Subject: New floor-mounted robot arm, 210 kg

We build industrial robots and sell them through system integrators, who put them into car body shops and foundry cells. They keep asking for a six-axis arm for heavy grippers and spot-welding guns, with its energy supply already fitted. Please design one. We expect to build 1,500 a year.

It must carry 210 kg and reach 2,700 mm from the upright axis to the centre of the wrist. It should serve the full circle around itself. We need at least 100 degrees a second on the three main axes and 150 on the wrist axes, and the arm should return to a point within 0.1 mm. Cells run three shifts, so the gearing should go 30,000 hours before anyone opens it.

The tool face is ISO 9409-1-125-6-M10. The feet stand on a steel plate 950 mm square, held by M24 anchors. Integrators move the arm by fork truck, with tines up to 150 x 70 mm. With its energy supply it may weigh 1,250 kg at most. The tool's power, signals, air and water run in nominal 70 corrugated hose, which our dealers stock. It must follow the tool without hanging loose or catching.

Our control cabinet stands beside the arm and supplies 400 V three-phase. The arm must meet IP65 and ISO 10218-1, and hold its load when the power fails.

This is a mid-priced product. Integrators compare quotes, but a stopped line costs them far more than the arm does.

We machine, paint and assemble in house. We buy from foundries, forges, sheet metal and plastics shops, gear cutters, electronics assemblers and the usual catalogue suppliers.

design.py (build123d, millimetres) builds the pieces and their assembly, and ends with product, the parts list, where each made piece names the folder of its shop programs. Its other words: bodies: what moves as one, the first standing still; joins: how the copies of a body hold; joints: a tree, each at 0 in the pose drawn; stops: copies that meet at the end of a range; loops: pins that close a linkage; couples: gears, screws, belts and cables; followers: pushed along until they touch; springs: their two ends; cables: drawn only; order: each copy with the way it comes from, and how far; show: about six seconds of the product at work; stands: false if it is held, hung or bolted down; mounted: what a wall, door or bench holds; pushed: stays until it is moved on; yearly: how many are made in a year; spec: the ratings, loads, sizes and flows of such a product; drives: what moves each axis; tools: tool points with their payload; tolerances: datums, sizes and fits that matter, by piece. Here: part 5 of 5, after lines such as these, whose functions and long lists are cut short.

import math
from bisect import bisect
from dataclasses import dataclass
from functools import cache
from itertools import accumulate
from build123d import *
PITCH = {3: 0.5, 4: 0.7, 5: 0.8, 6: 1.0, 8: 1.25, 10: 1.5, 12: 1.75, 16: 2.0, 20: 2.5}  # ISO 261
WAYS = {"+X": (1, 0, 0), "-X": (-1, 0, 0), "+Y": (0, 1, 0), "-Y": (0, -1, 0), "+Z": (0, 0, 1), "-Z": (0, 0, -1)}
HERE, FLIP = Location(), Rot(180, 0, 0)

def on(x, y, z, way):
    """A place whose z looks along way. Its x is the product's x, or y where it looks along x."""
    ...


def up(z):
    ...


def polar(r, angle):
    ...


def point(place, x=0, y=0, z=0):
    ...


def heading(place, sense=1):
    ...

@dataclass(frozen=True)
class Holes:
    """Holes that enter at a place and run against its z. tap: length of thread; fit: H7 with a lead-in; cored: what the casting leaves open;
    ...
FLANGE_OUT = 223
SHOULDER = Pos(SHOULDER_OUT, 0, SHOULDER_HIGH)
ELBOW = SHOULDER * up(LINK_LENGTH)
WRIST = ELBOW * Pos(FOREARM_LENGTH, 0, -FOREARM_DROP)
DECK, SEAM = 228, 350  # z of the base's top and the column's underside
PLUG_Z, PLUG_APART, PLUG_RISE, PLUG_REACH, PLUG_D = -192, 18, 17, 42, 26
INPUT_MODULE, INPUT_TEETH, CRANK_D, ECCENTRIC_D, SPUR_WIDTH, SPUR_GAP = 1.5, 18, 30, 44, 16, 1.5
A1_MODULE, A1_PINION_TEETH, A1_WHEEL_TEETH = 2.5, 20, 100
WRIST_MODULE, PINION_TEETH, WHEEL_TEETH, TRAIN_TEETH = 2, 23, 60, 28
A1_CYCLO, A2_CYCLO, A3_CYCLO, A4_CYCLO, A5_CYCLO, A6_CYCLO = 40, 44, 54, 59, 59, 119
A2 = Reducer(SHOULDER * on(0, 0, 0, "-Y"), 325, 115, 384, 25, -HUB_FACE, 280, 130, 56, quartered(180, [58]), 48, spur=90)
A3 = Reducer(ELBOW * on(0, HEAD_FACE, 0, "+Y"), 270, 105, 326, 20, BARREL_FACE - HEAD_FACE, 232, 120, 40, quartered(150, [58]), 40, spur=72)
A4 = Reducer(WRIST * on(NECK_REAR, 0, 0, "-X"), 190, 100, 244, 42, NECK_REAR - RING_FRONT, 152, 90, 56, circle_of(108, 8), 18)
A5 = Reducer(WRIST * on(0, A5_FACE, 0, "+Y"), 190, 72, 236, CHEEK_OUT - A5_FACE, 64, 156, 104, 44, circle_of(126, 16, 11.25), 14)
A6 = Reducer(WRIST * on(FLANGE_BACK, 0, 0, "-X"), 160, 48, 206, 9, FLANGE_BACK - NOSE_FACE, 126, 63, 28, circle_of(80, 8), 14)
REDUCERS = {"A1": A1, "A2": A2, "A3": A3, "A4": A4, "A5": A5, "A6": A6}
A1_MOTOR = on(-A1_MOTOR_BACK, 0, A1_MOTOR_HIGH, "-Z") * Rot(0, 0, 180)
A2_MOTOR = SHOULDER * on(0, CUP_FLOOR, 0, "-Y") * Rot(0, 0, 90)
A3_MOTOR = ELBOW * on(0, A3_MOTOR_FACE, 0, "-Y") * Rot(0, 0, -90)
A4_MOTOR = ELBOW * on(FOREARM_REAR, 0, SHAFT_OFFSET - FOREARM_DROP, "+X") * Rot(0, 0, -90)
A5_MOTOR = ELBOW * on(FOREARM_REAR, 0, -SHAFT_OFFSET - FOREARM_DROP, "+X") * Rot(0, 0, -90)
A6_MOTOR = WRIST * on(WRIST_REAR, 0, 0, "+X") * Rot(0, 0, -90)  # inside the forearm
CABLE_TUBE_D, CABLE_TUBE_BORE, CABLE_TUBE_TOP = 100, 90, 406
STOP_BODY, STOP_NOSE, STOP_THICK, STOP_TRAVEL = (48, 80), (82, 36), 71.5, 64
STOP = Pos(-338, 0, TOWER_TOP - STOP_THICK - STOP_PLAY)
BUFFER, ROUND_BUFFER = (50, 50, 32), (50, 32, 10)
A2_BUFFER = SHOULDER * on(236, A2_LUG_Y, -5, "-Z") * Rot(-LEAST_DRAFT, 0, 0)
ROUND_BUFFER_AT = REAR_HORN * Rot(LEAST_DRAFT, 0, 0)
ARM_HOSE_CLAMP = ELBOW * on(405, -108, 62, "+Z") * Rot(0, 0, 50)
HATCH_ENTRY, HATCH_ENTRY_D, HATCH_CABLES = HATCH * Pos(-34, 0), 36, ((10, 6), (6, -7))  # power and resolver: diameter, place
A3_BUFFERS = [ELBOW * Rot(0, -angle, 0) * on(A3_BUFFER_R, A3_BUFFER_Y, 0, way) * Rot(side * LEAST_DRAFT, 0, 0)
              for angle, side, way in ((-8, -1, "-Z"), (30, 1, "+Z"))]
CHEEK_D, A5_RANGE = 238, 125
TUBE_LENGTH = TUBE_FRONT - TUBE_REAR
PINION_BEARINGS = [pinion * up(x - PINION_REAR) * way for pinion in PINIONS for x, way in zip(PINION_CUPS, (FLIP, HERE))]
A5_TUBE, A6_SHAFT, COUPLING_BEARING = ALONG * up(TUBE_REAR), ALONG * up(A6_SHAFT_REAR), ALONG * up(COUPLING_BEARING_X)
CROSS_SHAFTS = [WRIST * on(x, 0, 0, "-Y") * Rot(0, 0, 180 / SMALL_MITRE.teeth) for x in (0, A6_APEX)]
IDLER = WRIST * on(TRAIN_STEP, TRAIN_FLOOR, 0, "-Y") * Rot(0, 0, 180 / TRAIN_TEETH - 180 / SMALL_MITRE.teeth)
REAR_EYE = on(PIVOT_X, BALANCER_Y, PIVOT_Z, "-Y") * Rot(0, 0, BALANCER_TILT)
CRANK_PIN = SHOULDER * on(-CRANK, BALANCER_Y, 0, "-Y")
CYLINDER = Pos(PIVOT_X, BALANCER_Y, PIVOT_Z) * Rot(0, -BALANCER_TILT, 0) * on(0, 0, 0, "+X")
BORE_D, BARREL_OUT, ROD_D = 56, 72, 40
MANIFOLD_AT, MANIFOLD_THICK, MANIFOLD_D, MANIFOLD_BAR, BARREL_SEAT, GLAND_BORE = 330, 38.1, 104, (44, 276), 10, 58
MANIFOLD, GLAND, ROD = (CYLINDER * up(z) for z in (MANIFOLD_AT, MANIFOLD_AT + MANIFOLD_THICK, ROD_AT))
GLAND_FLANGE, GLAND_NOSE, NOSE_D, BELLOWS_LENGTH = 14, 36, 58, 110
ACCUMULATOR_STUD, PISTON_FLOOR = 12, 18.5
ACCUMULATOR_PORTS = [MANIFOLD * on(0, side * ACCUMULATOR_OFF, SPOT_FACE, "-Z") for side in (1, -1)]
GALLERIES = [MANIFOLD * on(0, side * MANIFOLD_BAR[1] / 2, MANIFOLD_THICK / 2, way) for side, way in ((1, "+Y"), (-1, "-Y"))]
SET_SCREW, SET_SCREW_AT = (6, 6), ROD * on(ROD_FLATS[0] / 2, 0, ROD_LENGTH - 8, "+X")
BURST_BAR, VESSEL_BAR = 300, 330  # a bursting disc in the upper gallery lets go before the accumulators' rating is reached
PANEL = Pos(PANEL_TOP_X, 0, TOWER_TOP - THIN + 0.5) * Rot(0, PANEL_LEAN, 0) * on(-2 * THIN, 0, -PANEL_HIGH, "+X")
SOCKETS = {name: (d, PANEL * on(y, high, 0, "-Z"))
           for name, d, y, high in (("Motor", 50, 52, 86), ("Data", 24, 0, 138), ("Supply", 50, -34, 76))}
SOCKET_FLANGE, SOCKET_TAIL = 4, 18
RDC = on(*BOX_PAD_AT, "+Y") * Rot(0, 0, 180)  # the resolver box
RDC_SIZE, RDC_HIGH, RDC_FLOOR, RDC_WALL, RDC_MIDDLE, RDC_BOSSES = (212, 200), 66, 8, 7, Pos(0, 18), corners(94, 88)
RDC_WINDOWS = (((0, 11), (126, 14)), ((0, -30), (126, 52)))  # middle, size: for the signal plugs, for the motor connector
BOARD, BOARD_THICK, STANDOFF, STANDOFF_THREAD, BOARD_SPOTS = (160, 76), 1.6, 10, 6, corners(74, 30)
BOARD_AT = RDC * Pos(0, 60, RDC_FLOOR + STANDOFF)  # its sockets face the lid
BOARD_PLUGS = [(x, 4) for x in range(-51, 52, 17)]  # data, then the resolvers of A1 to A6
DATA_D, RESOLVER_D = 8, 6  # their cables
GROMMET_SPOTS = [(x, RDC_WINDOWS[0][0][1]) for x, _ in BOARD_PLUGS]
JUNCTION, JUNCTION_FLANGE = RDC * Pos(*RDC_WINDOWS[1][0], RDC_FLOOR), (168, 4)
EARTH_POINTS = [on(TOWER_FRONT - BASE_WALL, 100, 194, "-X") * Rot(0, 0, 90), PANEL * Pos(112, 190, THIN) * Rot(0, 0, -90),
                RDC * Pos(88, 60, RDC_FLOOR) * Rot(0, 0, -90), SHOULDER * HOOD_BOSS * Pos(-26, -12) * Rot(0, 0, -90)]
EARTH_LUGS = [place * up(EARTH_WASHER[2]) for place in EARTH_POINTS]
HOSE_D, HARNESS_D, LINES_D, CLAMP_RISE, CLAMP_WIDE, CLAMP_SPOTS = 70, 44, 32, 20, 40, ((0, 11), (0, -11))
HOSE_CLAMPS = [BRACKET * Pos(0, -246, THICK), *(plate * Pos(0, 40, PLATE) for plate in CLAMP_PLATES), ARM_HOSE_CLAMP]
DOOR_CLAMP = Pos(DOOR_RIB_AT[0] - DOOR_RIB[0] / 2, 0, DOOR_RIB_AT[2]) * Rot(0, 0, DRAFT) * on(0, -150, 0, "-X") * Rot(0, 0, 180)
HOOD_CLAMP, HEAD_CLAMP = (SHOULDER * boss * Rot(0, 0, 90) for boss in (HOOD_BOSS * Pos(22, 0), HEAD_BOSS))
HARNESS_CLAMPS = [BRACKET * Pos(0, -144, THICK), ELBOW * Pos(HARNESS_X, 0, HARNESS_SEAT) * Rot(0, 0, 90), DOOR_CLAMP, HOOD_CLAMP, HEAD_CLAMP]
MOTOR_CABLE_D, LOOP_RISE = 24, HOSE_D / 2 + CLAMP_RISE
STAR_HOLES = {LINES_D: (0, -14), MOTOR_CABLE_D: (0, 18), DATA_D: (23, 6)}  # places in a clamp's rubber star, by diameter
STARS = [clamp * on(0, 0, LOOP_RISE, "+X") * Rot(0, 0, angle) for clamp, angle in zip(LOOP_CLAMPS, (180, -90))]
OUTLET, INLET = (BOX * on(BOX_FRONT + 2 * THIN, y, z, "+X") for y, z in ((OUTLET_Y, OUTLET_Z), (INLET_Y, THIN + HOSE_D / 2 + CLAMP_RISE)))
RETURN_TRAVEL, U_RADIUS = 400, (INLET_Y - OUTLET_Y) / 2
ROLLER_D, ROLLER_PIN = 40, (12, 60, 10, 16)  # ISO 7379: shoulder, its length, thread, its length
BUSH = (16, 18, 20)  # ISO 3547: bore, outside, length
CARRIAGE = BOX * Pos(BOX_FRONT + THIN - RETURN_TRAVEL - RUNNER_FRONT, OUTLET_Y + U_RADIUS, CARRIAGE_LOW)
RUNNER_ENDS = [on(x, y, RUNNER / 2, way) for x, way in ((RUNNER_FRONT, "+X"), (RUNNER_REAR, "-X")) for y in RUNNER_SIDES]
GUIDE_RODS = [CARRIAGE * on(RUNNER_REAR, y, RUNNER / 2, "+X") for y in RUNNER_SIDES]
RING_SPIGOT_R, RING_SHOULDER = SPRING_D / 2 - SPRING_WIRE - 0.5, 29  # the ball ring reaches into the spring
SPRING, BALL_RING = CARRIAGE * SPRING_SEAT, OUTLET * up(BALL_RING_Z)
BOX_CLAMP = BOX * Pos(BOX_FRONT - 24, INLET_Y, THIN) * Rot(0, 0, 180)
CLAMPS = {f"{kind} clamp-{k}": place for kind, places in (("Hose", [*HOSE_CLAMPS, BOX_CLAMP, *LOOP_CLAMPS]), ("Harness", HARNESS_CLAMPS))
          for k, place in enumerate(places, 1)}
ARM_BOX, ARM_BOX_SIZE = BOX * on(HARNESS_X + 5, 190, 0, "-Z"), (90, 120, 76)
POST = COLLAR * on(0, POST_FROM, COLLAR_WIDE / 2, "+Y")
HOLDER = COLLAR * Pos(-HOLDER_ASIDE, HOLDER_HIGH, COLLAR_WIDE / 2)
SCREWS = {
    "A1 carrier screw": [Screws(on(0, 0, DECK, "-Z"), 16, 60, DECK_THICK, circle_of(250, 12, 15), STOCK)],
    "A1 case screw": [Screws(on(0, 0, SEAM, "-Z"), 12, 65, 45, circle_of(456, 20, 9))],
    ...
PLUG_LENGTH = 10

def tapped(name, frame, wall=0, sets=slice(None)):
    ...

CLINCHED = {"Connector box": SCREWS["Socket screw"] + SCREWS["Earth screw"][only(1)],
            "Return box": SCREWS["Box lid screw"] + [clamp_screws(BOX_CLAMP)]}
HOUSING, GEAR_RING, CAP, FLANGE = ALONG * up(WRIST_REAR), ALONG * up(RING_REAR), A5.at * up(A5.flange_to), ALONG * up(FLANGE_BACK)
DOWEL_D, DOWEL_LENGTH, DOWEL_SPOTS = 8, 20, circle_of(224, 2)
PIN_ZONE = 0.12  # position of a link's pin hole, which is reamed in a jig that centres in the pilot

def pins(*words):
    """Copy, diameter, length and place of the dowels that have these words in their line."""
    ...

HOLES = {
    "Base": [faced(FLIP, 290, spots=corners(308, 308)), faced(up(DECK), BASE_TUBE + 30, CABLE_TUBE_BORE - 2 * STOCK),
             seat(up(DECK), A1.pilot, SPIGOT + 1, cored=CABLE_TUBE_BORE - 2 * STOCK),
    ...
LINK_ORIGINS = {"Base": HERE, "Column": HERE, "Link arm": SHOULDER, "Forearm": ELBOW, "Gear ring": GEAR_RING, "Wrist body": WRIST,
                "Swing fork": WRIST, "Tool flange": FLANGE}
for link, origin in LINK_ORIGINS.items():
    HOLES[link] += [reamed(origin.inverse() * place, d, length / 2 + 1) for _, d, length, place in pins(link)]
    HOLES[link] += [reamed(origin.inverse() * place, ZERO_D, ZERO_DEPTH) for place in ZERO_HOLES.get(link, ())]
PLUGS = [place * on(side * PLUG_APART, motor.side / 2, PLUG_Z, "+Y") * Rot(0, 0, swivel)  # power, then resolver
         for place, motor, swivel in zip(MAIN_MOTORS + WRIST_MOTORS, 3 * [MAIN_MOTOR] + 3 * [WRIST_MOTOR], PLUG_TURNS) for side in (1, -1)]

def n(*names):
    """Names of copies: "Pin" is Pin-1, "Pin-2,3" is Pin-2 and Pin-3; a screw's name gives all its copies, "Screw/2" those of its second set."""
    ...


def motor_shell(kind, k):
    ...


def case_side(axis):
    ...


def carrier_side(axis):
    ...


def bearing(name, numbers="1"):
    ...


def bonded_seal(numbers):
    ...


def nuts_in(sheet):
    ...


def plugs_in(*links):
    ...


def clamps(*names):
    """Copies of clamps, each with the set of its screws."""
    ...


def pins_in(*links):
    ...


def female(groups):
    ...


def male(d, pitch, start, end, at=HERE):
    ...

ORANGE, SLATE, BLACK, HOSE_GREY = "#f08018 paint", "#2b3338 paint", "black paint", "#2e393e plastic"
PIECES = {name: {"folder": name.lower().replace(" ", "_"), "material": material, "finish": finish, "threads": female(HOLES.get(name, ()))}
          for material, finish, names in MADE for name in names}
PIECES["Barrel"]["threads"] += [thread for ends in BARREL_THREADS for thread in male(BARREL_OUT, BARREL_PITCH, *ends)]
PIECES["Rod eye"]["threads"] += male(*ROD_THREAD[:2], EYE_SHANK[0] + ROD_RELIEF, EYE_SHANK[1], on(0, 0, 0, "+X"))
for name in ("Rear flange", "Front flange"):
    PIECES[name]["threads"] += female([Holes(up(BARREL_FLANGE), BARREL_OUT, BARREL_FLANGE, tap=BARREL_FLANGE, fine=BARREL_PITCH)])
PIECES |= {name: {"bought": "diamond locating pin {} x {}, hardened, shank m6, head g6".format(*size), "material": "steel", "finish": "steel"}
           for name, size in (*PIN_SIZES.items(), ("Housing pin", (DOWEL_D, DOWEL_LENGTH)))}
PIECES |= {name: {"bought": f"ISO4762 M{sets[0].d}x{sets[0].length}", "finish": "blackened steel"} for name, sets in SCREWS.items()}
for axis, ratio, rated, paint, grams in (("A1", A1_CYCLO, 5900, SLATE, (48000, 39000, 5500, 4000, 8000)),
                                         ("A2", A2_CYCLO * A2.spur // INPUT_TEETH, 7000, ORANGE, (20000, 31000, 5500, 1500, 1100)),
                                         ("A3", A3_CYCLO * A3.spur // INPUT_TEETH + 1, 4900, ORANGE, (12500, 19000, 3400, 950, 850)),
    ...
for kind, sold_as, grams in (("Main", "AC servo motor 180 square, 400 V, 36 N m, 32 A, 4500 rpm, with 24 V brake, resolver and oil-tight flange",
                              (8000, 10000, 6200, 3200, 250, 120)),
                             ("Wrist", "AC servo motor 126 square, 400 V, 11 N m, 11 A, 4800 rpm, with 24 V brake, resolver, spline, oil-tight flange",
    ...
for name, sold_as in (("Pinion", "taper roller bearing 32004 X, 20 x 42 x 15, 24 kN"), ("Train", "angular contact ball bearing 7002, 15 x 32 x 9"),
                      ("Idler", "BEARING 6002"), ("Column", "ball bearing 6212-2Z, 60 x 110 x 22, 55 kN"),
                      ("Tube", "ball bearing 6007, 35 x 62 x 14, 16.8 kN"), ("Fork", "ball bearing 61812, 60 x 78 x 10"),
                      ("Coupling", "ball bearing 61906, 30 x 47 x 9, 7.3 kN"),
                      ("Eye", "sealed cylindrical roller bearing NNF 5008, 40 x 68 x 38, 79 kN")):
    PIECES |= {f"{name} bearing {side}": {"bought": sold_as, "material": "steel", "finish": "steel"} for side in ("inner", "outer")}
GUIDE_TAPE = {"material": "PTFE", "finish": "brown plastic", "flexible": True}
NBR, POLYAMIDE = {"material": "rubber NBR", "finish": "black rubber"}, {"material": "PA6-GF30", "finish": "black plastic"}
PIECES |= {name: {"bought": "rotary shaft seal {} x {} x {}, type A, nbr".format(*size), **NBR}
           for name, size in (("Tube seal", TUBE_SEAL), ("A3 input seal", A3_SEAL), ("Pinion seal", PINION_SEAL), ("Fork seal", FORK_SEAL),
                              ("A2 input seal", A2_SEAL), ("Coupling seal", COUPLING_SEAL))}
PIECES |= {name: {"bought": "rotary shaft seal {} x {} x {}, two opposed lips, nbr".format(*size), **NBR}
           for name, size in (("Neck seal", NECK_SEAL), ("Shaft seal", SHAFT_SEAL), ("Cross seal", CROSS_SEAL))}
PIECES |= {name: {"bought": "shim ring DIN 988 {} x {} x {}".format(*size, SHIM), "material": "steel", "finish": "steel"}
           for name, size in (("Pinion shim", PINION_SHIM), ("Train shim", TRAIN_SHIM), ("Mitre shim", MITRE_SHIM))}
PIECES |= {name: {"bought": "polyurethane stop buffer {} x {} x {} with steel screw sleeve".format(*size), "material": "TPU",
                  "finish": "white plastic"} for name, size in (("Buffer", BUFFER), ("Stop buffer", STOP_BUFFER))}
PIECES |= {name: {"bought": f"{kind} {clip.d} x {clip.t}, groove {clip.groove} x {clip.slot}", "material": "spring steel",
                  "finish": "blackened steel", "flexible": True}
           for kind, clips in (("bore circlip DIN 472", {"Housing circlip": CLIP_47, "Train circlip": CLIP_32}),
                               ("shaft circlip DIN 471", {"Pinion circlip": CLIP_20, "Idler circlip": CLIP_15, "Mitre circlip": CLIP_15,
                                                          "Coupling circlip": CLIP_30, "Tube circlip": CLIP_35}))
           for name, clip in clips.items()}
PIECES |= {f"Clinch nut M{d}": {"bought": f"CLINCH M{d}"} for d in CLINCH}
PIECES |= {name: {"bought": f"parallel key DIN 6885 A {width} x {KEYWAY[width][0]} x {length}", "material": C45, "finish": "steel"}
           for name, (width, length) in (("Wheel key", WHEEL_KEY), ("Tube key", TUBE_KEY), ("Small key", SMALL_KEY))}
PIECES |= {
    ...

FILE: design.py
    "Dowel": {"bought": f"ISO2338 {DOWEL_D}x{DOWEL_LENGTH}"},
    "Carriage bush": {"bought": "wrapped composite bush {} x {} x {}".format(*BUSH), "material": "steel", "finish": "zinc steel", "grams": 8},
    "Bonded seal ring": {"bought": "bonded seal M16, 16.7 x 24 x 1.5, nitrile, 400 bar", "material": "steel", "finish": "zinc steel"},
    "Bonded seal lip": {"bought": "bonded seal M16, 16.7 x 24 x 1.5, nitrile, 400 bar", **NBR},
    "Earth lug": {"bought": "bare ring terminal 16 mm2, M6", "material": "copper", "finish": "zinc steel", "grams": 4.5},
    "Earth washer": {"bought": "serrated washer DIN 6798 A 6.4", "material": "spring steel", "finish": "zinc steel"},
    "Packing strip": {"bought": "self-adhesive rubber strip 16 x 1.5", **NBR},
    "Tube needle bearing": {"bought": "needle roller bearing NK 40/20, 40 x 50 x 20, 27 kN", "material": "steel", "finish": "steel", "grams": 80},
    "Tube race": {"bought": "hardened inner ring IR 35 x 40 x 20", "material": "steel", "finish": "steel"},
    "Roller pin": {"bought": "shoulder screw 12 x 60, M10, ISO 7379, 12.9", "material": "steel", "finish": "blackened steel", "grams": 76,
                   "threads": male(ROLLER_PIN[2], PITCH[ROLLER_PIN[2]], -3, -ROLLER_PIN[3])},
    "Needle bearing": {"bought": "drawn cup needle bearing HK 1512", "material": "steel", "finish": "steel", "grams": 11},
    "Gland seal": {"bought": "O-ring 52.5 x 3, NBR 90", **NBR},
    "Barrel seal": {"bought": "O-ring 62 x 3, NBR 90", **NBR},
    "Rod seal": {"bought": "hydraulic rod seal 40 x 50 x 5.7, polyurethane u-cup, 400 bar", "material": "TPU", "finish": "blue plastic"},
    "Piston seal": {"bought": "hydraulic piston seal 46 x 56 x 5.7, polyurethane u-cup, 400 bar", "material": "TPU", "finish": "blue plastic"},
    "Wiper": {"bought": "rod wiper 40 x 48 x 4/7, polyurethane", "material": "TPU", "finish": "blue plastic"},
    "Rod guide band": {"bought": "guide tape 9.5 x 1.55 for a 40 rod, bronze-filled PTFE", **GUIDE_TAPE},
    "Piston guide band": {"bought": "guide tape 9.5 x 1.55 for a 56 bore, bronze-filled PTFE", **GUIDE_TAPE},
    "Charging coupling": {"bought": "self-closing test and charging coupling with cap, 630 bar, M10 x 1 taper", "material": "steel",
                          "finish": "zinc steel", "grams": 70, "threads": male(10, 1, 0, -9)},
    "Bellows": {"bought": f"rod bellows {NOSE_D} / {ROD_D} x {BELLOWS_LENGTH} with band clip", **NBR},
    "Grommet": {"bought": "rubber grommet 33 / 42", **NBR},
    "Signal grommet": {"bought": "slit rubber grommet 126 x 44 that grips seven cables", **NBR},
    "Accumulator": {"bought": "hydraulic diaphragm accumulator 0.95 l, 330 bar, with nitrogen valve", "material": "steel", "finish": SLATE,
                    "grams": 3900, "threads": male(16, 1.5, 0, -ACCUMULATOR_STUD)},
    "Gauge": {"bought": "pressure gauge 63, 400 bar, back entry M10 x 1 taper", "material": "stainless steel 304", "finish": "stainless steel",
              "grams": 210, "threads": male(10, 1, 0, -9)},
    "Eye set screw": {"bought": "ISO4026 M{}x{}".format(*SET_SCREW), "finish": "blackened steel"},
    "Bursting plug": {"bought": f"bursting disc plug, {BURST_BAR} bar, M16 x 1.5 taper", "material": "stainless steel 304", "finish": "stainless steel",
                      "grams": 35, "threads": male(16, 1.5, 0, -PLUG_LENGTH)},
    "Oil plug": {"bought": "screw plug DIN 906 M16 x 1.5", "material": "steel", "finish": "zinc steel", "threads": male(16, 1.5, 0, -PLUG_LENGTH)},
    "Round buffer": {"bought": "polyurethane stop buffer {} x {} with steel stud M{}".format(*ROUND_BUFFER), "material": "TPU",
                     "finish": "white plastic", "threads": male(ROUND_BUFFER[2], PITCH[ROUND_BUFFER[2]], 0, -2 * ROUND_BUFFER[2])},
    "Cable guard": {"bought": f"push-in bell-mouth bush for a tube of {CABLE_TUBE_BORE} bore, polyamide", "material": "PA6", "finish": "black plastic"},
    "Cable star": {"bought": "slit rubber cable star, nominal 70, that grips three cables", **NBR},
    "Motor socket": {"bought": "keyed flange socket for six motors, brakes and earth, potted on its cable, IP67, 630 V 80 A",
                     "material": "aluminium", "finish": SLATE, "grams": 260},
    "Data socket": {"bought": "keyed flange socket M23 for data and 24 V, 4 A", "material": "aluminium", "finish": SLATE, "grams": 50},
    "Supply socket": {"bought": "keyed multi-coupling socket for the tool's power, signals, air and water", "material": "aluminium",
                      "finish": SLATE, "grams": 260},
    "Motor junction": {"bought": "gasketed panel connector block for six motors and brakes, 630 V 80 A", **POLYAMIDE, "grams": 320},
    "Arm box": {"bought": "plug-in distribution box for four servo motors, with a screened room for their signals, IP67, 630 V 80 A",
                "material": "aluminium", "finish": BLACK, "grams": 900, "threads": female(tapped("Arm box screw", ARM_BOX))},
    "Hatch grommet": {"bought": "slit rubber grommet 36 that grips two cables", **NBR},
    "Standoff": {"bought": "male-female hexagon standoff M3 x 10 + 6, 5.5 across flats, brass", "material": "brass C360", "finish": "brass",
                 "threads": male(3, PITCH[3], -0.75, -STANDOFF_THREAD) + female([Holes(up(STANDOFF), 3, STANDOFF_THREAD, tap=STANDOFF_THREAD)])},
    "Hose clamp": {"bought": "hinged conduit clamp, nominal 70", **POLYAMIDE, "grams": 190},
    "Harness clamp": {"bought": "hinged conduit clamp, nominal 44", **POLYAMIDE, "grams": 120},
    "Hose holder": {"bought": "swivel conduit holder with post clip and protector, nominal 70", "material": "PA6-GF30",
                    "finish": HOSE_GREY, "grams": 480},
    "Hose protector": {"bought": "swivel conduit holder with post clip and protector, nominal 70", **POLYAMIDE, "grams": 420},
}

BODIES = {
    "base": n("Base"),
    "trailing stop": n("Trailing stop", "Stop buffer-1,2", "Stop buffer screw"),

    "column": n("Column", *case_side("A1"), *carrier_side("A2"), *motor_shell("Main", 1), *motor_shell("Main", 2), "A1 case screw",
                "A2 carrier screw", "Main motor screw/1,2", "Tube seal", "Pivot pin", "Pivot plate", "Pivot screw", "Eye bearing inner", "Buffer",
                "Buffer screw/1", "Round buffer", *plugs_in("Column"), *pins_in("Column"), "Column bearing outer", "A2 input seal",
                "Resolver box", "Lid gasket", "Earth washer-3", "Earth lug-3", "Earth screw/3", "Signal grommet", "Resolver lid", "Standoff-1,2,3,4",
                "Resolver board", "Motor junction", "Resolver box screw", "Resolver lid screw", "Board screw", "Junction screw", "Hose bracket",
                "Bracket screw", "Loop bracket", "Loop bracket screw", "Cable star-2", *clamps("Hose clamp-1,7", "Harness clamp-1,3")),
    "link arm": n("Link arm", *case_side("A2"), *carrier_side("A3"), "A2 case screw", "A3 carrier screw", "Crank pin", "Crank spacer",
                  "Crank pin screw", "Eye bearing inner-2", *plugs_in("Link arm"), *pins_in("Link arm"), "Clamp plate-1,2", "Clamp plate screw",
                  *clamps("Hose clamp-2,3", "Harness clamp-4,5"), "Earth washer-4", "Earth lug-4", "Earth screw/4"),
    "forearm": n("Forearm", *case_side("A3"), *case_side("A4"), *motor_shell("Main", 3),
                 *(part for k in (1, 2, 3) for part in motor_shell("Wrist", k)), "A3 case screw", "A3 input seal", "Main motor screw/3",
                 "Wrist motor screw", "Input housing", "Gear ring", "Dowel-1,2", "Housing pin-1,2", "Wrist mounting screw", "A4 case screw",
                 "Pinion bearing outer-1,2,3,4", "Coupling bearing outer", "Housing circlip", "Pinion seal-1,2", "Buffer-2,3", "Buffer screw/2,3",
                 "Coupling seal", *plugs_in("Forearm", "Input housing"), *pins_in("Forearm", "Gear ring"),
                 "Hatch cover", "Hatch grommet", "Hatch screw", "Outlet angle", "Angle screw",
                 "Arm box", "Arm box screw", *clamps("Hose clamp-4,5", "Harness clamp-2"), "Crossbar", "Return box",
                 *nuts_in("Return box"), "Return lid", "Grommet", "Outlet socket", "Guide rod-1,2", "Ball ring", "Return spring", "Box rear screw",
                 "Box front screw", "Crossbar screw", "Box lid screw", "Outlet screw", "Guide rod screw"),
    "wrist": n("Wrist body", *carrier_side("A4"), *carrier_side("A5"), "Neck screw", "A5 carrier screw", "Tube bearing outer", "Bearing retainer",
               "Bearing sleeve", "Fork bearing inner", "Train bearing outer-1,2", "Train circlip-1", "Train shim-1", "Tube needle bearing",
               "Neck seal", "Cross seal", *plugs_in("Wrist body"), *pins_in("Wrist body")),
    "fork": n("Swing fork", *case_side("A5"), *case_side("A6"), "A5 cap", "A5 case screw", "A6 case screw", "Fork bearing outer", "Fork seal",
              "Train bearing outer-3,4", "Train circlip-2", "Idler bearing inner", "Idler pin", "Idler circlip", "Oval cover",
              "Cover screw", "Train shim-2", *plugs_in("Swing fork", "Oval cover"), *pins_in("Swing fork")),
    "flange": n("Tool flange", *carrier_side("A6"), "Flange screw", "Collar", "Collar screw", "Post", "Hose holder", "Hose protector",
                *pins_in("Tool flange")),
    "A1 input": n("A1 input"),
    "A1 rotor": n("Main motor rotor-1", "A1 pinion", "Column bearing inner"),
    "A2 rotor": n("Main motor rotor-2", "A2 input"),
    "A3 rotor": n("Main motor rotor-3", "A3 input"),
    **{f"{axis} crank {k}": n(f"{axis} crank-{k}") for axis in ("A2", "A3") for k in (1, 2)},
    "A4 input": n("A4 input", "A4 wheel"),
    "A4 rotor": n("Wrist motor rotor-1", "Drive shaft-1", "Shaft socket-1,2", "A4 pinion", "Pinion circlip-1",
                  "Pinion shim-1,3", "Pinion bearing inner-1,2", "Pinion spacer-1"),
    "A5 input": n("A5 input", "Large mitre gear-2"),
    "A5 tube": n("A5 tube", "A5 wheel", "Wheel key", "Tube key", "Tube bearing inner", "Tube circlip", "Tube race", "Tube spacer",
                 "Shaft seal", "Needle bearing", "Large mitre gear-1"),
    "A5 rotor": n("Wrist motor rotor-2", "Drive shaft-2", "Shaft socket-3,4", "A5 pinion", "Pinion circlip-2",
                  "Pinion shim-2,4", "Pinion bearing inner-3,4"),
    "A5 rotor with A4": n("Pinion spacer-2"),
    "A6 input": n("A6 input", "Small mitre gear-4"),
    "A6 front shaft": n("Cross shaft-2", "Cross spacer-2", "Mitre spacer-2", "Small key-4", "Train bearing inner-3,4", "Small mitre gear-3"),
    "A6 idler": n("Idler gear", "Idler bearing outer", "Train circlip-3"),
    "A6 cross shaft": n("Cross shaft-1", "Cross spacer-1", "Mitre spacer-1", "Small key-3", "Train bearing inner-1,2", "Small mitre gear-2"),
    "A6 rotor": n("Wrist motor rotor-3", "A6 coupling", "Coupling bearing inner", "Coupling circlip", "A6 shaft", "Small key-1,2",
                  "Mitre circlip", "Small mitre gear-1"),
    "A6 rotor with A5": n("Mitre shim"),
    "cylinder": n("Rear eye", "Barrel", "Manifold", "Gland", "Gland screw", "Gland seal", "Rod seal", "Bellows", "Accumulator-1,2",
                  *bonded_seal("2,3"), "Gauge", *plugs_in("Manifold"), "Eye bearing outer-1", "Rear flange", "Front flange", "Barrel screw",
                  "Barrel seal", "Rod guide band-1,2", "Wiper", "Charging coupling", "Bursting plug"),
    "rod": n("Piston rod", "Piston", "Piston seal", "Piston guide band", "Piston screw", *bonded_seal(1), "Rod eye", "Eye set screw",
             "Eye bearing outer-2"),
    "carriage": n("Carriage", "Carriage bush-1,2,3,4", "Hose roller-1,2,3,4", "Roller pin-1,2,3,4"),
}


def hinge(name, on_body, at, way, moves=None, **more):
    return {"name": name, "type": "hinge", "on": on_body, "moves": moves or name, "at": point(at), "axis": list(WAYS[way]), **more}


# As drawn, the controller reads A2 = -90 and A3 = +90. Beyond A5 = -89, A6 must first turn the hose holder away from the wrist.
JOINTS = [
    hinge("A1", "base", up(SEAM), "+Z", "column", range=[-185, 185]),
    hinge("A2", "column", SHOULDER, "+Y", "link arm", range=[-50, 85]),
    hinge("A3", "link arm", ELBOW, "+Y", "forearm", range=[-210, 65]),
    hinge("A4", "forearm", A4.at, "+X", "wrist", range=[-350, 350]),
    hinge("A5", "wrist", WRIST, "+Y", "fork", range=[-A5_RANGE, A5_RANGE]),
    hinge("A6", "fork", FLANGE, "+X", "flange", range=[-350, 350]),
    hinge("A1 input", "column", up(SEAM), "+Z"),
    hinge("A1 rotor", "column", A1_MOTOR, "+Z"),
    hinge("A2 rotor", "column", A2_MOTOR, "+Y"),
    hinge("A3 rotor", "forearm", A3_MOTOR, "+Y"),
    *(hinge(f"{axis} crank {k}", carrier, REDUCERS[axis].at * Pos(*spot, 50), "+Y") for axis, carrier in (("A2", "column"), ("A3", "link arm"))
      for k, spot in enumerate(REDUCERS[axis].cranks, 1)),
    hinge("A4 input", "forearm", A4.at, "+X"),
    hinge("A4 rotor", "forearm", A4_MOTOR, "+X"),
    hinge("A5 input", "fork", A5.at, "+Y"),
    hinge("A5 tube", "wrist", A4.at, "+X"),
    hinge("A6 input", "fork", A6.at, "+X"),
    hinge("A6 front shaft", "fork", CROSS_SHAFTS[1], "+Y"),
    hinge("A6 idler", "fork", IDLER, "+Y"),
    hinge("A6 cross shaft", "fork", WRIST, "+Y"),
    hinge("A5 rotor with A4", "forearm", PINION_BEARINGS[3], "+X"),
    hinge("A5 rotor", "A5 rotor with A4", A5_MOTOR, "+X"),
    hinge("A6 rotor with A5", "wrist", A5_TUBE * up(TUBE_LENGTH), "+X"),
    hinge("A6 rotor", "A6 rotor with A5", A6_MOTOR, "+X"),
    hinge("balancer swing", "column", REAR_EYE, "+Y", "cylinder"),
    {"name": "trailing stop", "type": "slide", "on": "base", "moves": "trailing stop", "at": point(STOP, z=STOP_THICK / 2), "axis": [0, 1, 0],
     "range": [-STOP_TRAVEL, STOP_TRAVEL]},
    {"name": "balancer stroke", "type": "slide", "on": "cylinder", "moves": "rod", "at": point(ROD), "axis": heading(ROD)},
    {"name": "hose return", "type": "slide", "on": "forearm", "moves": "carriage", "at": point(CARRIAGE * RUNNER_ENDS[0]),
     "axis": heading(GUIDE_RODS[0]), "range": [0, RETURN_TRAVEL]},
]


def couple(follows, drive, ratio, *between, **more):
    return {"follows": follows, "drive": drive, "ratio": ratio, "between": n(*between), **more}


COUPLES = [
    couple("A1 input", "A1", A1_CYCLO, "A1 input", "A1 disc", unit=True),
    couple("A1 rotor", "A1 input", -A1_WHEEL_TEETH / A1_PINION_TEETH, "A1 pinion", "A1 input"),
    *(couple(f"A2 crank {k}", "A2", A2_CYCLO, f"A2 crank-{k}", "A2 main bearing-2", unit=True) for k in (1, 2)),
    couple("A2 rotor", "A2 crank 1", -A2.spur / INPUT_TEETH, "A2 input", "A2 crank"),
    *(couple(f"A3 crank {k}", "A3", A3_CYCLO, f"A3 crank-{k}", "A3 main bearing-2", unit=True) for k in (1, 2)),
    couple("A3 rotor", "A3", -A3_CYCLO * A3.spur / INPUT_TEETH - 1, "A3 input", "A3 crank", unit=True),
    couple("A4 input", "A4", -A4_CYCLO, "A4 input", "A4 disc", unit=True),
    couple("A4 rotor", "A4 input", -WHEEL_TEETH / PINION_TEETH, "A4 pinion", "A4 wheel"),
    couple("A5 input", "A5", A5_CYCLO, "A5 input", "A5 disc", unit=True),
    couple("A5 tube", "A5 input", (A5_CYCLO + 1) / A5_CYCLO, "Large mitre gear-1,2"),
    couple("A5 rotor", "A5 tube", -WHEEL_TEETH / PINION_TEETH, "A5 pinion", "A5 wheel"),
    couple("A5 rotor with A4", "A4", -WHEEL_TEETH / PINION_TEETH, "A5 pinion", "A5 wheel"),
    couple("A6 input", "A6", -A6_CYCLO, "A6 input", "A6 disc", unit=True),
    couple("A6 front shaft", "A6 input", 1, "Small mitre gear-3,4"),
    couple("A6 idler", "A6 front shaft", -1, "Idler gear", "Cross shaft-2"),
    couple("A6 cross shaft", "A6 idler", -1, "Cross shaft-1", "Idler gear"),
    couple("A6 rotor", "A6 cross shaft", -1, "Small mitre gear-1,2"),
    couple("A6 rotor with A5", "A5", -1, "Small mitre gear-1,2"),
]


def joined(how, first, *others):
    return [[copy, n(first)[0], how] for copy in n(*others)]


JOINS = [
    *joined("press", "Base", "Cable tube"),
    *joined("press", "Cable tube", "Cable guard-1,2"),
    *(join for k in (1, 2) for join in joined("clamp", f"Hose clamp-{k + 5}", f"Cable star-{k}")),
    *joined("press", "Column", "Tube seal", "A2 input seal", "Pivot pin"),
    *(join for link in HOLES for join in joined("press", link, *pins_in(link))),
    *joined("glue", "Base", "Packing strip-1,2"),
    *joined("press", "Forearm", "A3 input seal"),
    *(join for k in (1, 2, 3) for join in joined("press", f"Main motor rotor-{k}", f"A{k} input" if k > 1 else "A1 pinion")),
    *joined("press", "Input housing", "Dowel-1,2", "Housing pin-1,2", "Pinion bearing outer-1,2,3,4", "Pinion seal-1,2", "Coupling seal"),
    *joined("press", "Drive shaft-1", "Shaft socket-1,2"),
    *joined("press", "Drive shaft-2", "Shaft socket-3,4"),
    *joined("press", "A4 pinion", "Pinion bearing inner-1,2"),
    *joined("press", "A5 pinion", "Pinion bearing inner-3,4"),
    *joined("snap", "Input housing", "Housing circlip"),
    *joined("snap", "A6 coupling", "Coupling circlip"),
    *joined("snap", "A6 shaft", "Mitre circlip"),
    *joined("snap", "A5 tube", "Tube circlip"),
    *joined("press", "A6 coupling", "Coupling bearing inner"),
    *joined("snap", "A4 pinion", "Pinion circlip-1"),
    *joined("snap", "A5 pinion", "Pinion circlip-2"),
    *joined("press", "A4 input", "A4 wheel"),
    *joined("press", "A5 tube", "A5 wheel", "Tube bearing inner", "Tube race", "Needle bearing", "Shaft seal", "Large mitre gear-1"),
    *joined("press", "A5 input", "Large mitre gear-2"),
    *joined("press", "A6 shaft", "A6 coupling", "Small mitre gear-1"),
    *joined("press", "Cross shaft-1", "Train bearing inner-1,2", "Small mitre gear-2"),
    *joined("press", "Cross shaft-2", "Train bearing inner-3,4", "Small mitre gear-3"),
    *joined("press", "A6 input", "Small mitre gear-4"),
    *joined("press", "Wrist body", "Tube needle bearing", "Neck seal", "Bearing sleeve"),
    *joined("press", "Bearing sleeve", "Train bearing outer-1,2", "Cross seal", "Fork bearing inner"),
    *joined("press", "Swing fork", "Fork bearing outer", "Fork seal", "Train bearing outer-3,4", "Idler pin"),
    *joined("press", "Idler gear", "Idler bearing outer"),
    *(join for k, bore in enumerate(("Bearing sleeve", "Swing fork", "Idler gear"), 1) for join in joined("snap", bore, f"Train circlip-{k}")),
    *joined("snap", "Idler pin", "Idler circlip"),
    *joined("press", "Rear eye", "Eye bearing outer-1"),
    *joined("press", "Rod eye", "Eye bearing outer-2"),
    *joined("clamp", "Gland", "Bellows"),
    *joined("snap", "Hatch cover", "Hatch grommet"),
    *joined("press", "Carriage", "Carriage bush-1,2,3,4"),
    *(join for sheet in CLINCHED for join in joined("press", sheet, *nuts_in(sheet))),
    *joined("clamp", "Tool flange", "Collar"),
    *joined("press", "Collar", "Post"),
    *joined("clamp", "Post", "Hose holder"),
]


def put(way, travel, *names):
    copies = list(names) if names[0].startswith("@") else n(*names)
    return {"put": copies, "from": list(WAYS[way]) if isinstance(way, str) else way, "travel": travel}


def by_path(path, copy):
    return {"put": [copy], "path": path}


def group(name, first, *steps):
    return {"group": name, "steps": [{"put": n(*first)}, *steps]}


def screw_in(name, *sets):
    return [put(heading(s.at), s.length + min(s.sunk, 20) + 5, f"{name}/{k}") for k, s in enumerate(SCREWS[name], 1) if k in sets or not sets]


def fit(places, travel=30):
    """Each copy comes in along the z of its place."""
    return [put(heading(place), travel, copy) for copy, place in places.items()]


def clinch(sheet):
    return fit(nuts_in(sheet), 10)


def earth(k):
    return [*fit({f"Earth {part}-{k}": EARTH_POINTS[k - 1] for part in ("washer", "lug")}, 90), *screw_in("Earth screw", k)]


def clamp_on(*names, travel=20):
    return [step for copy in n(*names) for step in (*fit({copy: CLAMPS[copy]}, travel), *screw_in("Clamp screw", list(CLAMPS).index(copy) + 1))]


def sprung_in(*names):
    """Slit bands and soft rings that are opened or folded into their grooves."""
    return [{"put": [copy], "in_place": "opened"} for copy in n(*names)]


def cross_shaft(k, *seals):
    """Its bearings and circlip go into their bore, and the shaft is pressed through them; the spacer is bedded in sealant."""
    return [put("-Y", 80, *bearing("Train", 2 * k - 1)), *(put("-Y", 70, name) for name in (*seals, f"Cross spacer-{k}")),
            put("-Y", 50, *bearing("Train", 2 * k)), put("-Y", 40, f"Train shim-{k}"), put("-Y", 40, f"Train circlip-{k}"),
            put("-Y", 110, f"Cross shaft-{k}")]


def pinion(k, axis):
    """The pinion's head stands on the press's table while the rear cone goes on."""
    return [put("+X", 70, *bearing("Pinion", 2 * k)), put("+X", 170, f"{axis} pinion"), put("-X", 130, f"Pinion spacer-{k}"),
            put("-X", 130, f"Pinion shim-{k + 2}"), put("-X", 110, *bearing("Pinion", 2 * k - 1)),
            *(put("-X", 100, f"Pinion {part}-{k}") for part in ("shim", "circlip", "seal"))]


def reducer(axis):
    return [*case_side(axis), *carrier_side(axis), f"{axis} crank-1,2" if REDUCERS[axis].spur else f"{axis} input"]


def motor(kind, k):
    return [*motor_shell(kind, k), f"{kind} motor rotor-{k}"]


AHEAD, BEHIND, KEY_SIDE = heading(CYLINDER), heading(CYLINDER, -1), heading(CROSS_SHAFTS[0] * on(0, 0, 0, "+X"))
ORDER = [
    {"put": n("Base")},
    put("+Z", 60, "Cable tube"), put("+Z", 30, "Cable guard-1"), put("-Z", 240, "Cable guard-2"), *fit(pins_in("Base") | plugs_in("Base")),
    *clamp_on("Hose clamp-6", travel=200), put(heading(STARS[0], -1), 200, "Cable star-1"),
    group("trailing stop", ["Trailing stop"], put("+Y", 20, "Stop buffer-1"), put("-Y", 20, "Stop buffer-2"), *screw_in("Stop buffer screw")),
    put("+Z", 90, "@trailing stop"), put("+Z", 20, "Stop cover"), *screw_in("Stop cover screw"),
    group("column", ["Column"], put("-Z", 80, "Tube seal"), put("+Y", 120, "A2 input seal"), *fit(pins_in("Column") | plugs_in("Column")),
          put("-Z", 80, *reducer("A1")), *screw_in("A1 case screw"), put("-Y", 100, "Pivot pin"),
          by_path([[24 * v for v in heading(ROUND_BUFFER_AT)], [0, -200, 0]], "Round buffer-1")),
    put("+Z", 260, "@column"), *screw_in("A1 carrier screw"),
    group("loop bracket", ["Loop bracket"], *clamp_on("Hose clamp-7"), put("+Z", 50, "Cable star-2")),
    by_path([[0, 0, 120], [-60, 0, 0], [0, 0, 300]], "@loop bracket"), *screw_in("Loop bracket screw"), *clamp_on("Harness clamp-3"),
    group("A1 pinion", ["A1 pinion"], put("-Z", 80, *bearing("Column"))),
    group("A1 motor", motor("Main", 1), put("-Z", 80, "@A1 pinion")),
    put("+Z", 480, "@A1 motor"), *screw_in("Main motor screw", 1),
    group("link arm", ["Link arm"], *fit(pins_in("Link arm") | plugs_in("Link arm")), put("+Y", 120, *reducer("A2")), *screw_in("A2 case screw")),
    put("-Y", 350, "@link arm"), *screw_in("A2 carrier screw"),
    group("A2 motor", motor("Main", 2), put("-Y", 80, "A2 input")),
    put("+Y", 400, "@A2 motor"), *screw_in("Main motor screw", 2),

    group("A5 tube", ["A5 tube"], put("-X", 180, *bearing("Tube")), put("-X", 170, "Tube circlip"), put("+X", 70, "Tube race"),
          put("+X", 50, "Tube spacer"), put("+X", 20, "Needle bearing"), put("-X", 20, "Shaft seal")),
    group("A6 shaft", ["A6 shaft"], put("+Y", 20, "Small key-1"), put("-X", 40, "A6 coupling"), put("+X", 400, *bearing("Coupling")),
          put("+X", 400, "Coupling circlip")),
    group("sleeve", ["Bearing sleeve"], put("-Y", 30, "Fork seal"), put("-Y", 30, *bearing("Fork")), *cross_shaft(1, "Cross seal"),
          put("+Y", 40, "Mitre spacer-1"), put(KEY_SIDE, 40, "Small key-3"), put("+Y", 30, "Small mitre gear-2")),
    group("A4 reducer", reducer("A4"), put("-X", 80, "A4 wheel")),
    group("A5 reducer", reducer("A5"), put("-Y", 40, "Large mitre gear-2")),
    group("A6 reducer", reducer("A6"), put("-X", 30, "Small mitre gear-4")),
    group("idler", ["Idler gear"], put("-Y", 30, *bearing("Idler")), put("-Y", 20, "Train circlip-3")),
    group("tool flange", ["Tool flange"], *fit(pins_in("Tool flange"))),
    group("fork", ["Swing fork"], *fit(pins_in("Swing fork") | plugs_in("Swing fork")), put("-Y", 60, "Idler pin"), *cross_shaft(2),
          by_path([[0, 28, 0], [90, 0, 0]], "Mitre spacer-2"), by_path([[3.5 * v for v in KEY_SIDE], [0, 24, 0], [70, 0, 0]], "Small key-4"),
          by_path([[0, 24, 0], [90, 0, 0]], "Small mitre gear-3"),
          put("+X", 60, "@A6 reducer"), *screw_in("A6 case screw"), put("+X", 30, "@tool flange"), *screw_in("Flange screw")),
    group("input housing", ["Input housing"], *pinion(1, "A4"), *pinion(2, "A5"), put("-X", 20, "Dowel-1", "Housing pin-1"),
          put("+X", 20, "Dowel-2", "Housing pin-2"), *fit(plugs_in("Input housing"))),
    group("gear ring", ["Gear ring"], *fit(pins_in("Gear ring"))),
    group("wrist", ["Wrist body"], put("-X", 30, "Wrist dowel-2"), *fit(plugs_in("Wrist body")), put("-X", 170, "Tube needle bearing"),
          put("-X", 50, "Neck seal"), put("-X", 220, "@A5 tube"), put("-X", 170, "Bearing retainer"),
          by_path([[0, 6, 0], [45, 0, 0], [0, 90, 0]], "Tube key-1"), by_path([[44, 0, 0], [0, 140, 0]], "Large mitre gear-1"),
          put("-X", 200, "@A4 reducer"),
          *(by_path([[36, 0, 0], [0, 2 * y, 2 * z]], copy) for copy, (y, z) in zip(n("Neck screw"), SCREWS["Neck screw"][0].spots)),
          put("-X", 110, "@gear ring"), put("+Y", 120, "Wheel key"),
          put("-X", 60, "A5 wheel"), put("-X", 120, "@input housing"), put("+X", 450, "A4 case screw"),
          put("-X", 500, "@A6 shaft"), put("-X", 120, "Housing circlip"), put("-X", 120, "Coupling seal"),
          *(by_path([[36, 0, 0], [0, 110, 0]], copy) for copy in n("Mitre circlip", "Mitre shim")),
          by_path([[0, 4, 0], [24, 0, 0], [0, 90, 0]], "Small key-2"), by_path([[26, 0, 0], [0, 120, 0]], "Small mitre gear-1"),
          put("-X", 120, *motor("Wrist", 3)), *screw_in("Wrist motor screw", 3)),
    *(group(f"drive shaft {k}", [f"Drive shaft-{k}"], put("-X", 30, f"Shaft socket-{2 * k - 1}"), put("+X", 30, f"Shaft socket-{2 * k}"))
      for k in (1, 2)),
    # Forearm and wrist are finished and run on the bench, and craned on as one.
    group("forearm", ["Forearm"], put("+Y", 120, "A3 input seal"), *fit(pins_in("Forearm") | plugs_in("Forearm")),
          put("-Y", 140, *reducer("A3")), *screw_in("A3 case screw"),
          put("+X", 280, "@wrist"), put("+X", 540, "Wrist mounting screw"),
          put("+X", 260, "@fork"), put("-Y", 120, "@sleeve"), put("-Y", 40, "@idler"), put("-Y", 20, "Idler circlip"), put("-Y", 30, "Oval cover"),
          *screw_in("Cover screw"), *fit(plugs_in("Oval cover")), put("+Y", 70, "Wrist dowel-3"),
          put("+Y", 120, "@A5 reducer"), *screw_in("A5 carrier screw"), put("+Y", 30, "A5 cap"), *screw_in("A5 case screw"),
          *(step for k in (1, 2)
            for step in (put("-X", 1000, f"@drive shaft {k}"), put("-X", 60, *motor("Wrist", k)), *screw_in("Wrist motor screw", k)))),
    put("+Y", 120, "@forearm"), *screw_in("A3 carrier screw"),
    group("A3 motor", motor("Main", 3), put("-Y", 80, "A3 input")),
    put("+Y", 220, "@A3 motor"), *screw_in("Main motor screw", 3),

    # The gland goes on over the cone at the piston's end, so that its seals never pass the rod's flats.
    group("gland", ["Gland"], put(BEHIND, 20, "Gland seal"), *sprung_in("Rod seal", "Rod guide band-1,2", "Wiper")),
    group("rod", ["Piston rod"], put(BEHIND, 330, "@gland"), put(BEHIND, 20, "Piston"), put(BEHIND, 30, *bonded_seal(1)),
          *screw_in("Piston screw"), *sprung_in("Piston seal", "Piston guide band")),
    group("rear eye", ["Rear eye"], put("-Y", 80, *bearing("Eye"))),
    group("balancer", ["Barrel"], put(BEHIND, 40, "Rear flange"), put(BEHIND, 20, "@rear eye"), *screw_in("Barrel screw"),
          put(AHEAD, 40, "Front flange"), put(AHEAD, 20, "Barrel seal"), put(AHEAD, 40, "Manifold"), put(AHEAD, 320, "@rod"),
          *screw_in("Gland screw"), put(AHEAD, 180, "Bellows"), put(AHEAD, 40, "Rod eye"), *fit({"Eye set screw-1": SET_SCREW_AT}),
          put("-Y", 60, *bearing("Eye", 2)), *(put(BEHIND, 20, *bonded_seal(k)) for k in (2, 3)), put(BEHIND, 20, "Accumulator-1,2"),
          put("-Y", 30, "Gauge", "Charging coupling"), *fit(plugs_in("Manifold") | {"Bursting plug-1": GALLERIES[0]})),
    put("-Y", 160, "Crank spacer"),
    {"put": ["@balancer"], "turn": {"at": point(REAR_EYE), "axis": [0, 1, 0], "angle": 12}, "from": [0, -1, 0], "travel": 250},
    put("-Y", 200, "Crank pin"), *screw_in("Crank pin screw"), put("-Y", 40, "Pivot plate"), *screw_in("Pivot screw"),

    *(put(heading(place), 30, f"Buffer-{k}") for k, place in enumerate((A2_BUFFER, *A3_BUFFERS), 1)), *screw_in("Buffer screw"),
    *earth(1), put("+Y", 20, "Packing strip-1"), put("-Y", 20, "Packing strip-2"),
    group("connector box", ["Connector box"], *clinch("Connector box"), *earth(2)),
    put("-X", 80, "@connector box"), *screw_in("Connector box screw"),
    put(heading(PANEL, -1), 40, "Motor socket", "Data socket", "Supply socket"), *screw_in("Socket screw"),
    group("resolver box", ["Resolver box"], put("+Y", 80, "Signal grommet"), *earth(3)), put("+Y", 60, "@resolver box"),
    *screw_in("Resolver box screw"), put("+Y", 90, "Motor junction"), *screw_in("Junction screw"), put("+Y", 80, "Standoff-1,2,3,4"),
    put("+Y", 70, "Resolver board"), *screw_in("Board screw"), put("+Y", 20, "Lid gasket"), put("+Y", 40, "Resolver lid"),
    *screw_in("Resolver lid screw"),
    group("hatch", ["Hatch cover"], put("+Y", 20, "Hatch grommet")), put("+Y", 30, "@hatch"), *screw_in("Hatch screw"),

    put("-Y", 60, "Hose bracket"), *screw_in("Bracket screw"), put("-Y", 40, "Clamp plate-1,2"), *screw_in("Clamp plate screw"),
    *clamp_on("Hose clamp-1,2,3,4", "Harness clamp-1,2"), *earth(4),
    *(step for copy, way in (("Harness clamp-4", -1), ("Harness clamp-5", 1))
      for step in (by_path([[0, 0, 60 * way], [0, -150, 0]], copy), *clamp_on(copy)[1:])),
    group("carriage", ["Carriage"], put("+X", 30, "Carriage bush-1,2"), put("-X", 30, "Carriage bush-3,4"), put("+X", 280, "Guide rod-1,2"),
          put("+Z", 90, "Hose roller-1,2,3,4"), put("+Z", 100, "Roller pin-1,2,3,4")),
    group("return box", ["Return box"], *clinch("Return box"), put("-Z", 20, "Arm box"), *screw_in("Arm box screw"), put("+X", 20, "Grommet"),
          put("+Z", 130, "Outlet angle"), *screw_in("Angle screw")),
    put("+Z", 80, "Crossbar"), put("+Z", 120, "@return box"), *screw_in("Box rear screw"), *screw_in("Box front screw"), *screw_in("Crossbar screw"),
    put("+Z", 140, "@carriage"), *screw_in("Guide rod screw"), *clamp_on("Hose clamp-5", travel=140),
    put("+X", 480, "Return spring"), put("+X", 40, "Ball ring"), put("+X", 100, "Outlet socket"), *screw_in("Outlet screw"),
    put("+Z", 40, "Return lid"), *screw_in("Box lid screw"),
    group("hose holder", ["Collar"], put(heading(POST), 50, "Post"), put(heading(POST), 200, "Hose holder", "Hose protector")),
    put("+X", 60, "@hose holder"), *screw_in("Collar screw"),
]


def cable(d, finish, *way):
    """way: a body's name, then its points. At a place the cable runs along z; at a bare point, on the circle through its neighbours."""
    stops = []
    for item in way:
        if isinstance(item, str):
            carrier = item
        else:
            stops.append((carrier, item, item.position if isinstance(item, Location) else Vector(item)))
    through = []
    for k, (carrier, item, at) in enumerate(stops):
        if isinstance(item, Location):
            along = Plane(item).z_dir
        else:
            before, after = at - stops[k - 1][2], stops[k + 1][2] - at
            along = (before / before.length ** 2 + after / after.length ** 2).normalized()
        through.append([carrier, [round(v, 2) for v in at], [round(v, 4) for v in along]])
    return {"d": d, "finish": finish, "through": through}


def from_socket(name):
    return SOCKETS[name][1] * on(0, 0, -SOCKET_TAIL, "-Z")


def from_junction(x, y):
    return JUNCTION * on(x, y, -RDC_FLOOR, "-Z")


def from_board(k):
    """Up from a socket, in an arch over the board's edge, and out through the grommet."""
    socket, spot = BOARD_AT * Pos(*BOARD_PLUGS[k], BOARD_THICK), GROMMET_SPOTS[k]
    return [socket, RDC * on(spot[0], 38, RDC_HIGH - 16, "-Y"), RDC * on(*spot, 20, "-Z"), RDC * on(*spot, -10, "-Z")]


def from_arm_box(k):
    """The four outlets in its rear face."""
    return ARM_BOX * on(-ARM_BOX_SIZE[0] / 2, 36 - 24 * k, 58, "-X")


def to_motor(axis, resolver=False):
    return PLUGS[2 * axis - 2 + resolver] * on(PLUG_REACH, 0, PLUG_RISE, "-X")


def smooth(start, points, end):
    """Places on the one curve that leads from a place through points to another."""
    curve = Edge.make_spline([start.position, *map(Vector, points), end.position], [Plane(start).z_dir, Plane(end).z_dir], scale=False)
    count = 2 * len(points) + 2
    return [Plane(curve @ (k / count), z_dir=curve % (k / count)).location for k in range(count + 1)]


def through_a1(d, coil, onward, end):
    """Through the base's clamp, round the slack coil, up the cable tube, through the column's clamp, and on to a place."""
    below, above = (star * Pos(*STAR_HOLES[d], -CLAMP_WIDE / 2) for star in STARS)
    return [below, *smooth(below * up(CLAMP_WIDE), coil, above * up(-128)), "column", above, *smooth(above * up(CLAMP_WIDE), onward, end)]


def clamped(clamp, d):
    return [clamp * on(side * CLAMP_WIDE / 2, 0, d / 2 + CLAMP_RISE, "+X") for side in (-1, 1)]


def through_hatch(aside):
    return [HATCH_ENTRY * on(0, aside, z, "-Z") for z in (20, -8)]


def to_earth(k):
    return [EARTH_LUGS[k] * on(x, 0, z, "-X") for x, z in ((48, 6), (20, 3.8))]


SHEATH, GREEN = "black rubber", "#8fb51c plastic"
MAIN_POWER_D, WRIST_POWER_D, EARTH_D = 14, 10, 5.4
HARNESS_MOUTH, HOSE_MOUTH = Pos(-341, 20, 517) * Rot(132, 0, 0), Pos(-415, -90, 498) * Rot(96, -3, 0)

# The controller, its drivers and the stop button are in a cabinet of their own; the cables end at the base's sockets.
# 400 V: six inverters, 32 A (80 A peak) each for A1 to A3 on 6 mm2, 11 A (28 A peak) each for A4 to A6 on 1.5 mm2.
#   Motor socket - motor cable - Motor junction - power cables to A1 and A2, and harness - Arm box - power cables to A3 to A6. Each has an earth core.
# Earth: 16 mm2 leads from the Motor socket to the base and the connector box, and from the Motor junction to the resolver box and,
#   in the harness, to the link arm. Column and forearm have theirs through the bare flanges of their motors, the return box through
#   the Arm box, lids through their screws; no cable enters the wrist beyond A4.
# 24 V, 6 A: the cabinet's brake output, on two cores of the same cables, to the six spring-applied brakes.
# 24 V, 0.5 A: Data socket - data cable - Resolver board, which answers on RS-485 in the same cable.
# 12 V, 0.3 A: from the Resolver board to the six resolvers, each on its own screened cable of four twisted pairs: excitation, sine, cosine
#   and the motor's temperature sensor. Those of A3 to A6 pass by the Motor junction, lie in the harness beside the power cables, which are
#   screened too, and have their own screened room in the Arm box.
# Tool: Supply socket - lines - hose package - holder at the flange.
# The stop button opens the cabinet's contactors: the 400 V and the brakes' 24 V drop, and the brakes close.
CABLES = [
    cable(MOTOR_CABLE_D, SHEATH, "base", from_socket("Motor"), *through_a1(
        MOTOR_CABLE_D, [(-138, -60, 155), (-72, -97, 160), (-2, -126, 150), (66, -116, 118), (115, -70, 82), (136, -2, 57), (114, 70, 50),
                        (51, 110, 61), (-9, 95, 105), (-21, 44, 156), (4, 17, 224)],
        [(-15, 52, 544), (-76, 99, 568), (-154, 107, 553), (-223, 107, 537), (-274, 135, 531)], from_junction(-9, -11) * FLIP)),
    cable(DATA_D, SHEATH, "base", from_socket("Data"), (-350, 22, 164), *through_a1(
        DATA_D, [(-79, -26, 157), (45, -75, 126), (105, -34, 59), (83, 62, 12), (-18, 53, 29), (-5, -15, 113), (29, -1, 181)],
        [(-2, 47, 558), (-90, 113, 615), (-190, 125, 576), (-238, 145, 579)], from_board(0)[-1] * FLIP),
          *(place * FLIP for place in from_board(0)[-2::-1])),
    cable(MAIN_POWER_D, SHEATH, "column", from_junction(-38, 16), (-228, 128, 562), to_motor(1)),
    cable(RESOLVER_D, SHEATH, "column", *from_board(1), (-235, 128, 592), (-165, 122, 592), to_motor(1, True)),
    cable(MAIN_POWER_D, SHEATH, "column", from_junction(-48, -12), on(-214, 138, 530, "+X"), (-70, 150, 560), (10, 125, 700), (50, 190, 825),
          (140, 320, 835), (225, 320, 765), to_motor(2)),
    cable(RESOLVER_D, SHEATH, "column", *from_board(2), (-245, 126, 606), (-70, 135, 625), (-8, 125, 710), (40, 200, 820),
          (135, 335, 810), (228, 325, 730), to_motor(2, True)),
    *(cable(RESOLVER_D, SHEATH, "column", *from_board(axis), HARNESS_MOUTH * Pos(*polar(15, 30 * axis - 45))) for axis in (3, 4, 5, 6)),
    cable(MOTOR_CABLE_D, SHEATH, "column", from_junction(37, -3), HARNESS_MOUTH * Pos(0, -4)),
    cable(HARNESS_D, HOSE_GREY, "column", HARNESS_MOUTH, *clamped(DOOR_CLAMP, HARNESS_D), DOOR_CLAMP * on(96, 0, HARNESS_D / 2 + CLAMP_RISE, "+X"),
          (-318, -350, 436), (-235, -383, 430), *clamped(HARNESS_CLAMPS[0], HARNESS_D), (120, -382, 420),
          "link arm", (322, -338, 542), *clamped(HOOD_CLAMP, HARNESS_D), (358, -300, 1100), *clamped(HEAD_CLAMP, HARNESS_D),
          "forearm", (376, -335, 1877), (480, -380, 1943), (592, -325, 1949), (628, -165, 1965),
          *clamped(HARNESS_CLAMPS[1], HARNESS_D), ARM_BOX * on(0, ARM_BOX_SIZE[1] / 2, 44, "-Y")),
    *(cable(d, SHEATH, "forearm", ARM_BOX * Pos(x, 28, ARM_BOX_SIZE[2]), ELBOW * on(165, 162, z, "-X"), to_motor(3, resolver))
      for d, resolver, x, z in ((MAIN_POWER_D, False, -8, -6), (RESOLVER_D, True, -30, 26))),
    cable(RESOLVER_D, SHEATH, "forearm", from_arm_box(0), (320, 140, 1950), (130, 95, 1910), to_motor(4, True)),
    cable(WRIST_POWER_D, SHEATH, "forearm", from_arm_box(1), (320, 160, 1945), (130, 100, 1880), to_motor(4)),
    cable(RESOLVER_D, SHEATH, "forearm", from_arm_box(2), (300, 180, 1945), (190, 140, 1855), (100, 96, 1750), to_motor(5, True)),
    cable(WRIST_POWER_D, SHEATH, "forearm", from_arm_box(3), (300, 200, 1943), (205, 160, 1845), (110, 100, 1720), to_motor(5)),
    *(cable(d, SHEATH, "forearm", ARM_BOX * Pos(28, y, ARM_BOX_SIZE[2]), (765, 192 - y / 2, 1825 - aside), *through_hatch(aside),
            to_motor(6, resolver))
      for (d, aside), resolver, y in zip(HATCH_CABLES, (False, True), (-44, -18))),
    cable(LINES_D, SHEATH, "base", from_socket("Supply"), *through_a1(
        LINES_D, [(-131, -61, 120), (-56, -96, 115), (20, -118, 95), (92, -93, 64), (128, -28, 33), (122, 54, 21), (66, 112, 24), (-6, 120, 53),
                  (-52, 79, 102), (-46, 22, 153), (-10, -8, 214)],
        [(13, 9, 543), (16, 80, 587), (-25, 158, 579), (-109, 181, 522), (-191, 127, 476), (-313, 90, 491), (-390, 15, 517)], HOSE_MOUTH)),

    cable(HOSE_D, HOSE_GREY, "column", HOSE_MOUTH, (-426, -265, 478), (-340, -432, 455), *clamped(HOSE_CLAMPS[0], HOSE_D), (110, -476, 440),
          "link arm", (300, -469, 570), *clamped(HOSE_CLAMPS[1], HOSE_D), *clamped(HOSE_CLAMPS[2], HOSE_D), (262, -432, 1795),
          "forearm", (400, -446, 1940), (634, -392, 1943), *clamped(ARM_HOSE_CLAMP, HOSE_D)),
    cable(LINES_D, HOSE_GREY, "forearm", clamped(ARM_HOSE_CLAMP, HOSE_D)[1], (890, 50, 1937), (945, 195, 1990), INLET * up(70) * FLIP, INLET * FLIP,
          clamped(BOX_CLAMP, HOSE_D)[0]),
    cable(HOSE_D, HOSE_GREY, "forearm", *clamped(BOX_CLAMP, HOSE_D), "carriage", CARRIAGE * on(0, U_RADIUS, 50, "-X"),
          CARRIAGE * on(-U_RADIUS, 0, 65, "-Y"), SPRING,
          "forearm", BALL_RING * up(40), "flange", HOLDER * up(-100), HOLDER * up(40)),
    cable(EARTH_D, GREEN, "base", from_socket("Motor") * Pos(18, 0), (-410, 88, 104), *to_earth(0)),
    cable(EARTH_D, GREEN, "base", from_socket("Motor") * Pos(12, -14), point(PANEL, 88, 104, 44), *to_earth(1)),
    cable(EARTH_D, GREEN, "column", JUNCTION * on(RDC_WINDOWS[1][1][0] / 2 - 0.5, 12, 14, "+X"), *to_earth(2)),
    cable(EARTH_D, GREEN, "link arm", HOOD_CLAMP * on(-90, 8, HARNESS_D / 2 + CLAMP_RISE, "+Y"), *to_earth(3)),
]

product = {
    "name": "Six-axis industrial robot, 210 kg at 2700 mm, with energy supply",
    "yearly": 1500,
    "pieces": PIECES,
    "bodies": BODIES,
    "joins": JOINS,
    "joints": JOINTS,
    "couples": COUPLES,
    "loops": [{"between": ["rod", "link arm"], "at": point(CRANK_PIN), "axis": [0, 1, 0]}],
    "stops": [{"joint": "hose return", "at": at, "between": n("Carriage", "Return box")} for at in (0, RETURN_TRAVEL)]
    + [{"joint": "trailing stop", "at": side * STOP_TRAVEL, "between": n(f"Stop buffer-{k}", "Base")} for k, side in ((1, 1), (2, -1))],
    "followers": [{"joint": "trailing stop", "between": n("Trailing stop", "A1 reducer case"), "pushed": True}],
    "springs": [{"copy": "Return spring-1", "from": ["carriage", point(SPRING)], "to": ["forearm", point(BALL_RING, z=RING_SHOULDER)]}],
    # Rated: motor torque x ratio x 0.8, or the reducer's rating if that is less; peak: 2.5 times that at most.
    "drives": [{"joint": joint, "by": n(f"{kind} motor stator-{k}", f"{kind} motor rotor-{k}"), "rated": rated, "peak": peak, "speed": speed,
                "brake": True, **more}
               for joint, kind, k, rated, peak, speed, more in (
                   ("A1", "Main", 1, 5700, 14000, 123, {}), ("A2", "Main", 2, 6300, 15750, 115, {}), ("A3", "Main", 3, 4900, 12250, 112, {}),
                   ("A4", "Wrist", 1, 1350, 3375, 179, {}), ("A5", "Wrist", 2, 1350, 3375, 172, {"with": "A4"}),
                   ("A6", "Wrist", 3, 800, 2000, 219, {"with": "A5"}))],
    "tools": [{"on": "Tool flange-1", "at": point(WRIST, FLANGE_OUT), "payload_kg": 210}],
    "cables": CABLES,
    "tolerances": {link: {"features": [{"at": point(origin.inverse() * place, z=-length / 4), "d": d, "position": PIN_ZONE}
                                       for _, d, length, place in pins(link)]} for link, origin in LINK_ORIGINS.items()},
    "order": ORDER,
    "show": [{"move": {"A1": -45, "A2": 38, "A3": -8, "A5": 60, "hose return": 110}, "seconds": 1.4},
             {"move": {"A2": 5, "A3": -15, "A5": 70, "A6": 45, "hose return": 130}, "seconds": 0.9},
             {"move": {"A1": 55, "A2": 28, "A3": -25, "A4": 50, "A5": 35, "A6": -50, "hose return": 70}, "seconds": 1.6},
             {"move": {"A1": 25, "A2": -32, "A3": 15, "A4": -25, "A5": -15, "A6": 25, "hose return": 0}, "seconds": 1.2},
             {"move": {"A1": 0, "A2": 0, "A3": 0, "A4": 0, "A5": 0, "A6": 0}, "seconds": 1.0}],
    "stands": False,
    "mounted": ["Base-1"],
    "spec": {"grams": 1205000, "volts": 400, "mates": [["Tool flange-1", "PCD 125"]], "loads": [{"in": "Barrel-1", "bar": VESSEL_BAR}],
             "flows": [{"of": "oil", "bar": 211, "in": point(CYLINDER, 0, (BORE_D + ROD_D) / 4, MANIFOLD_AT - 20), "out": point(port, z=60)}
                       for port in ACCUMULATOR_PORTS]},
}
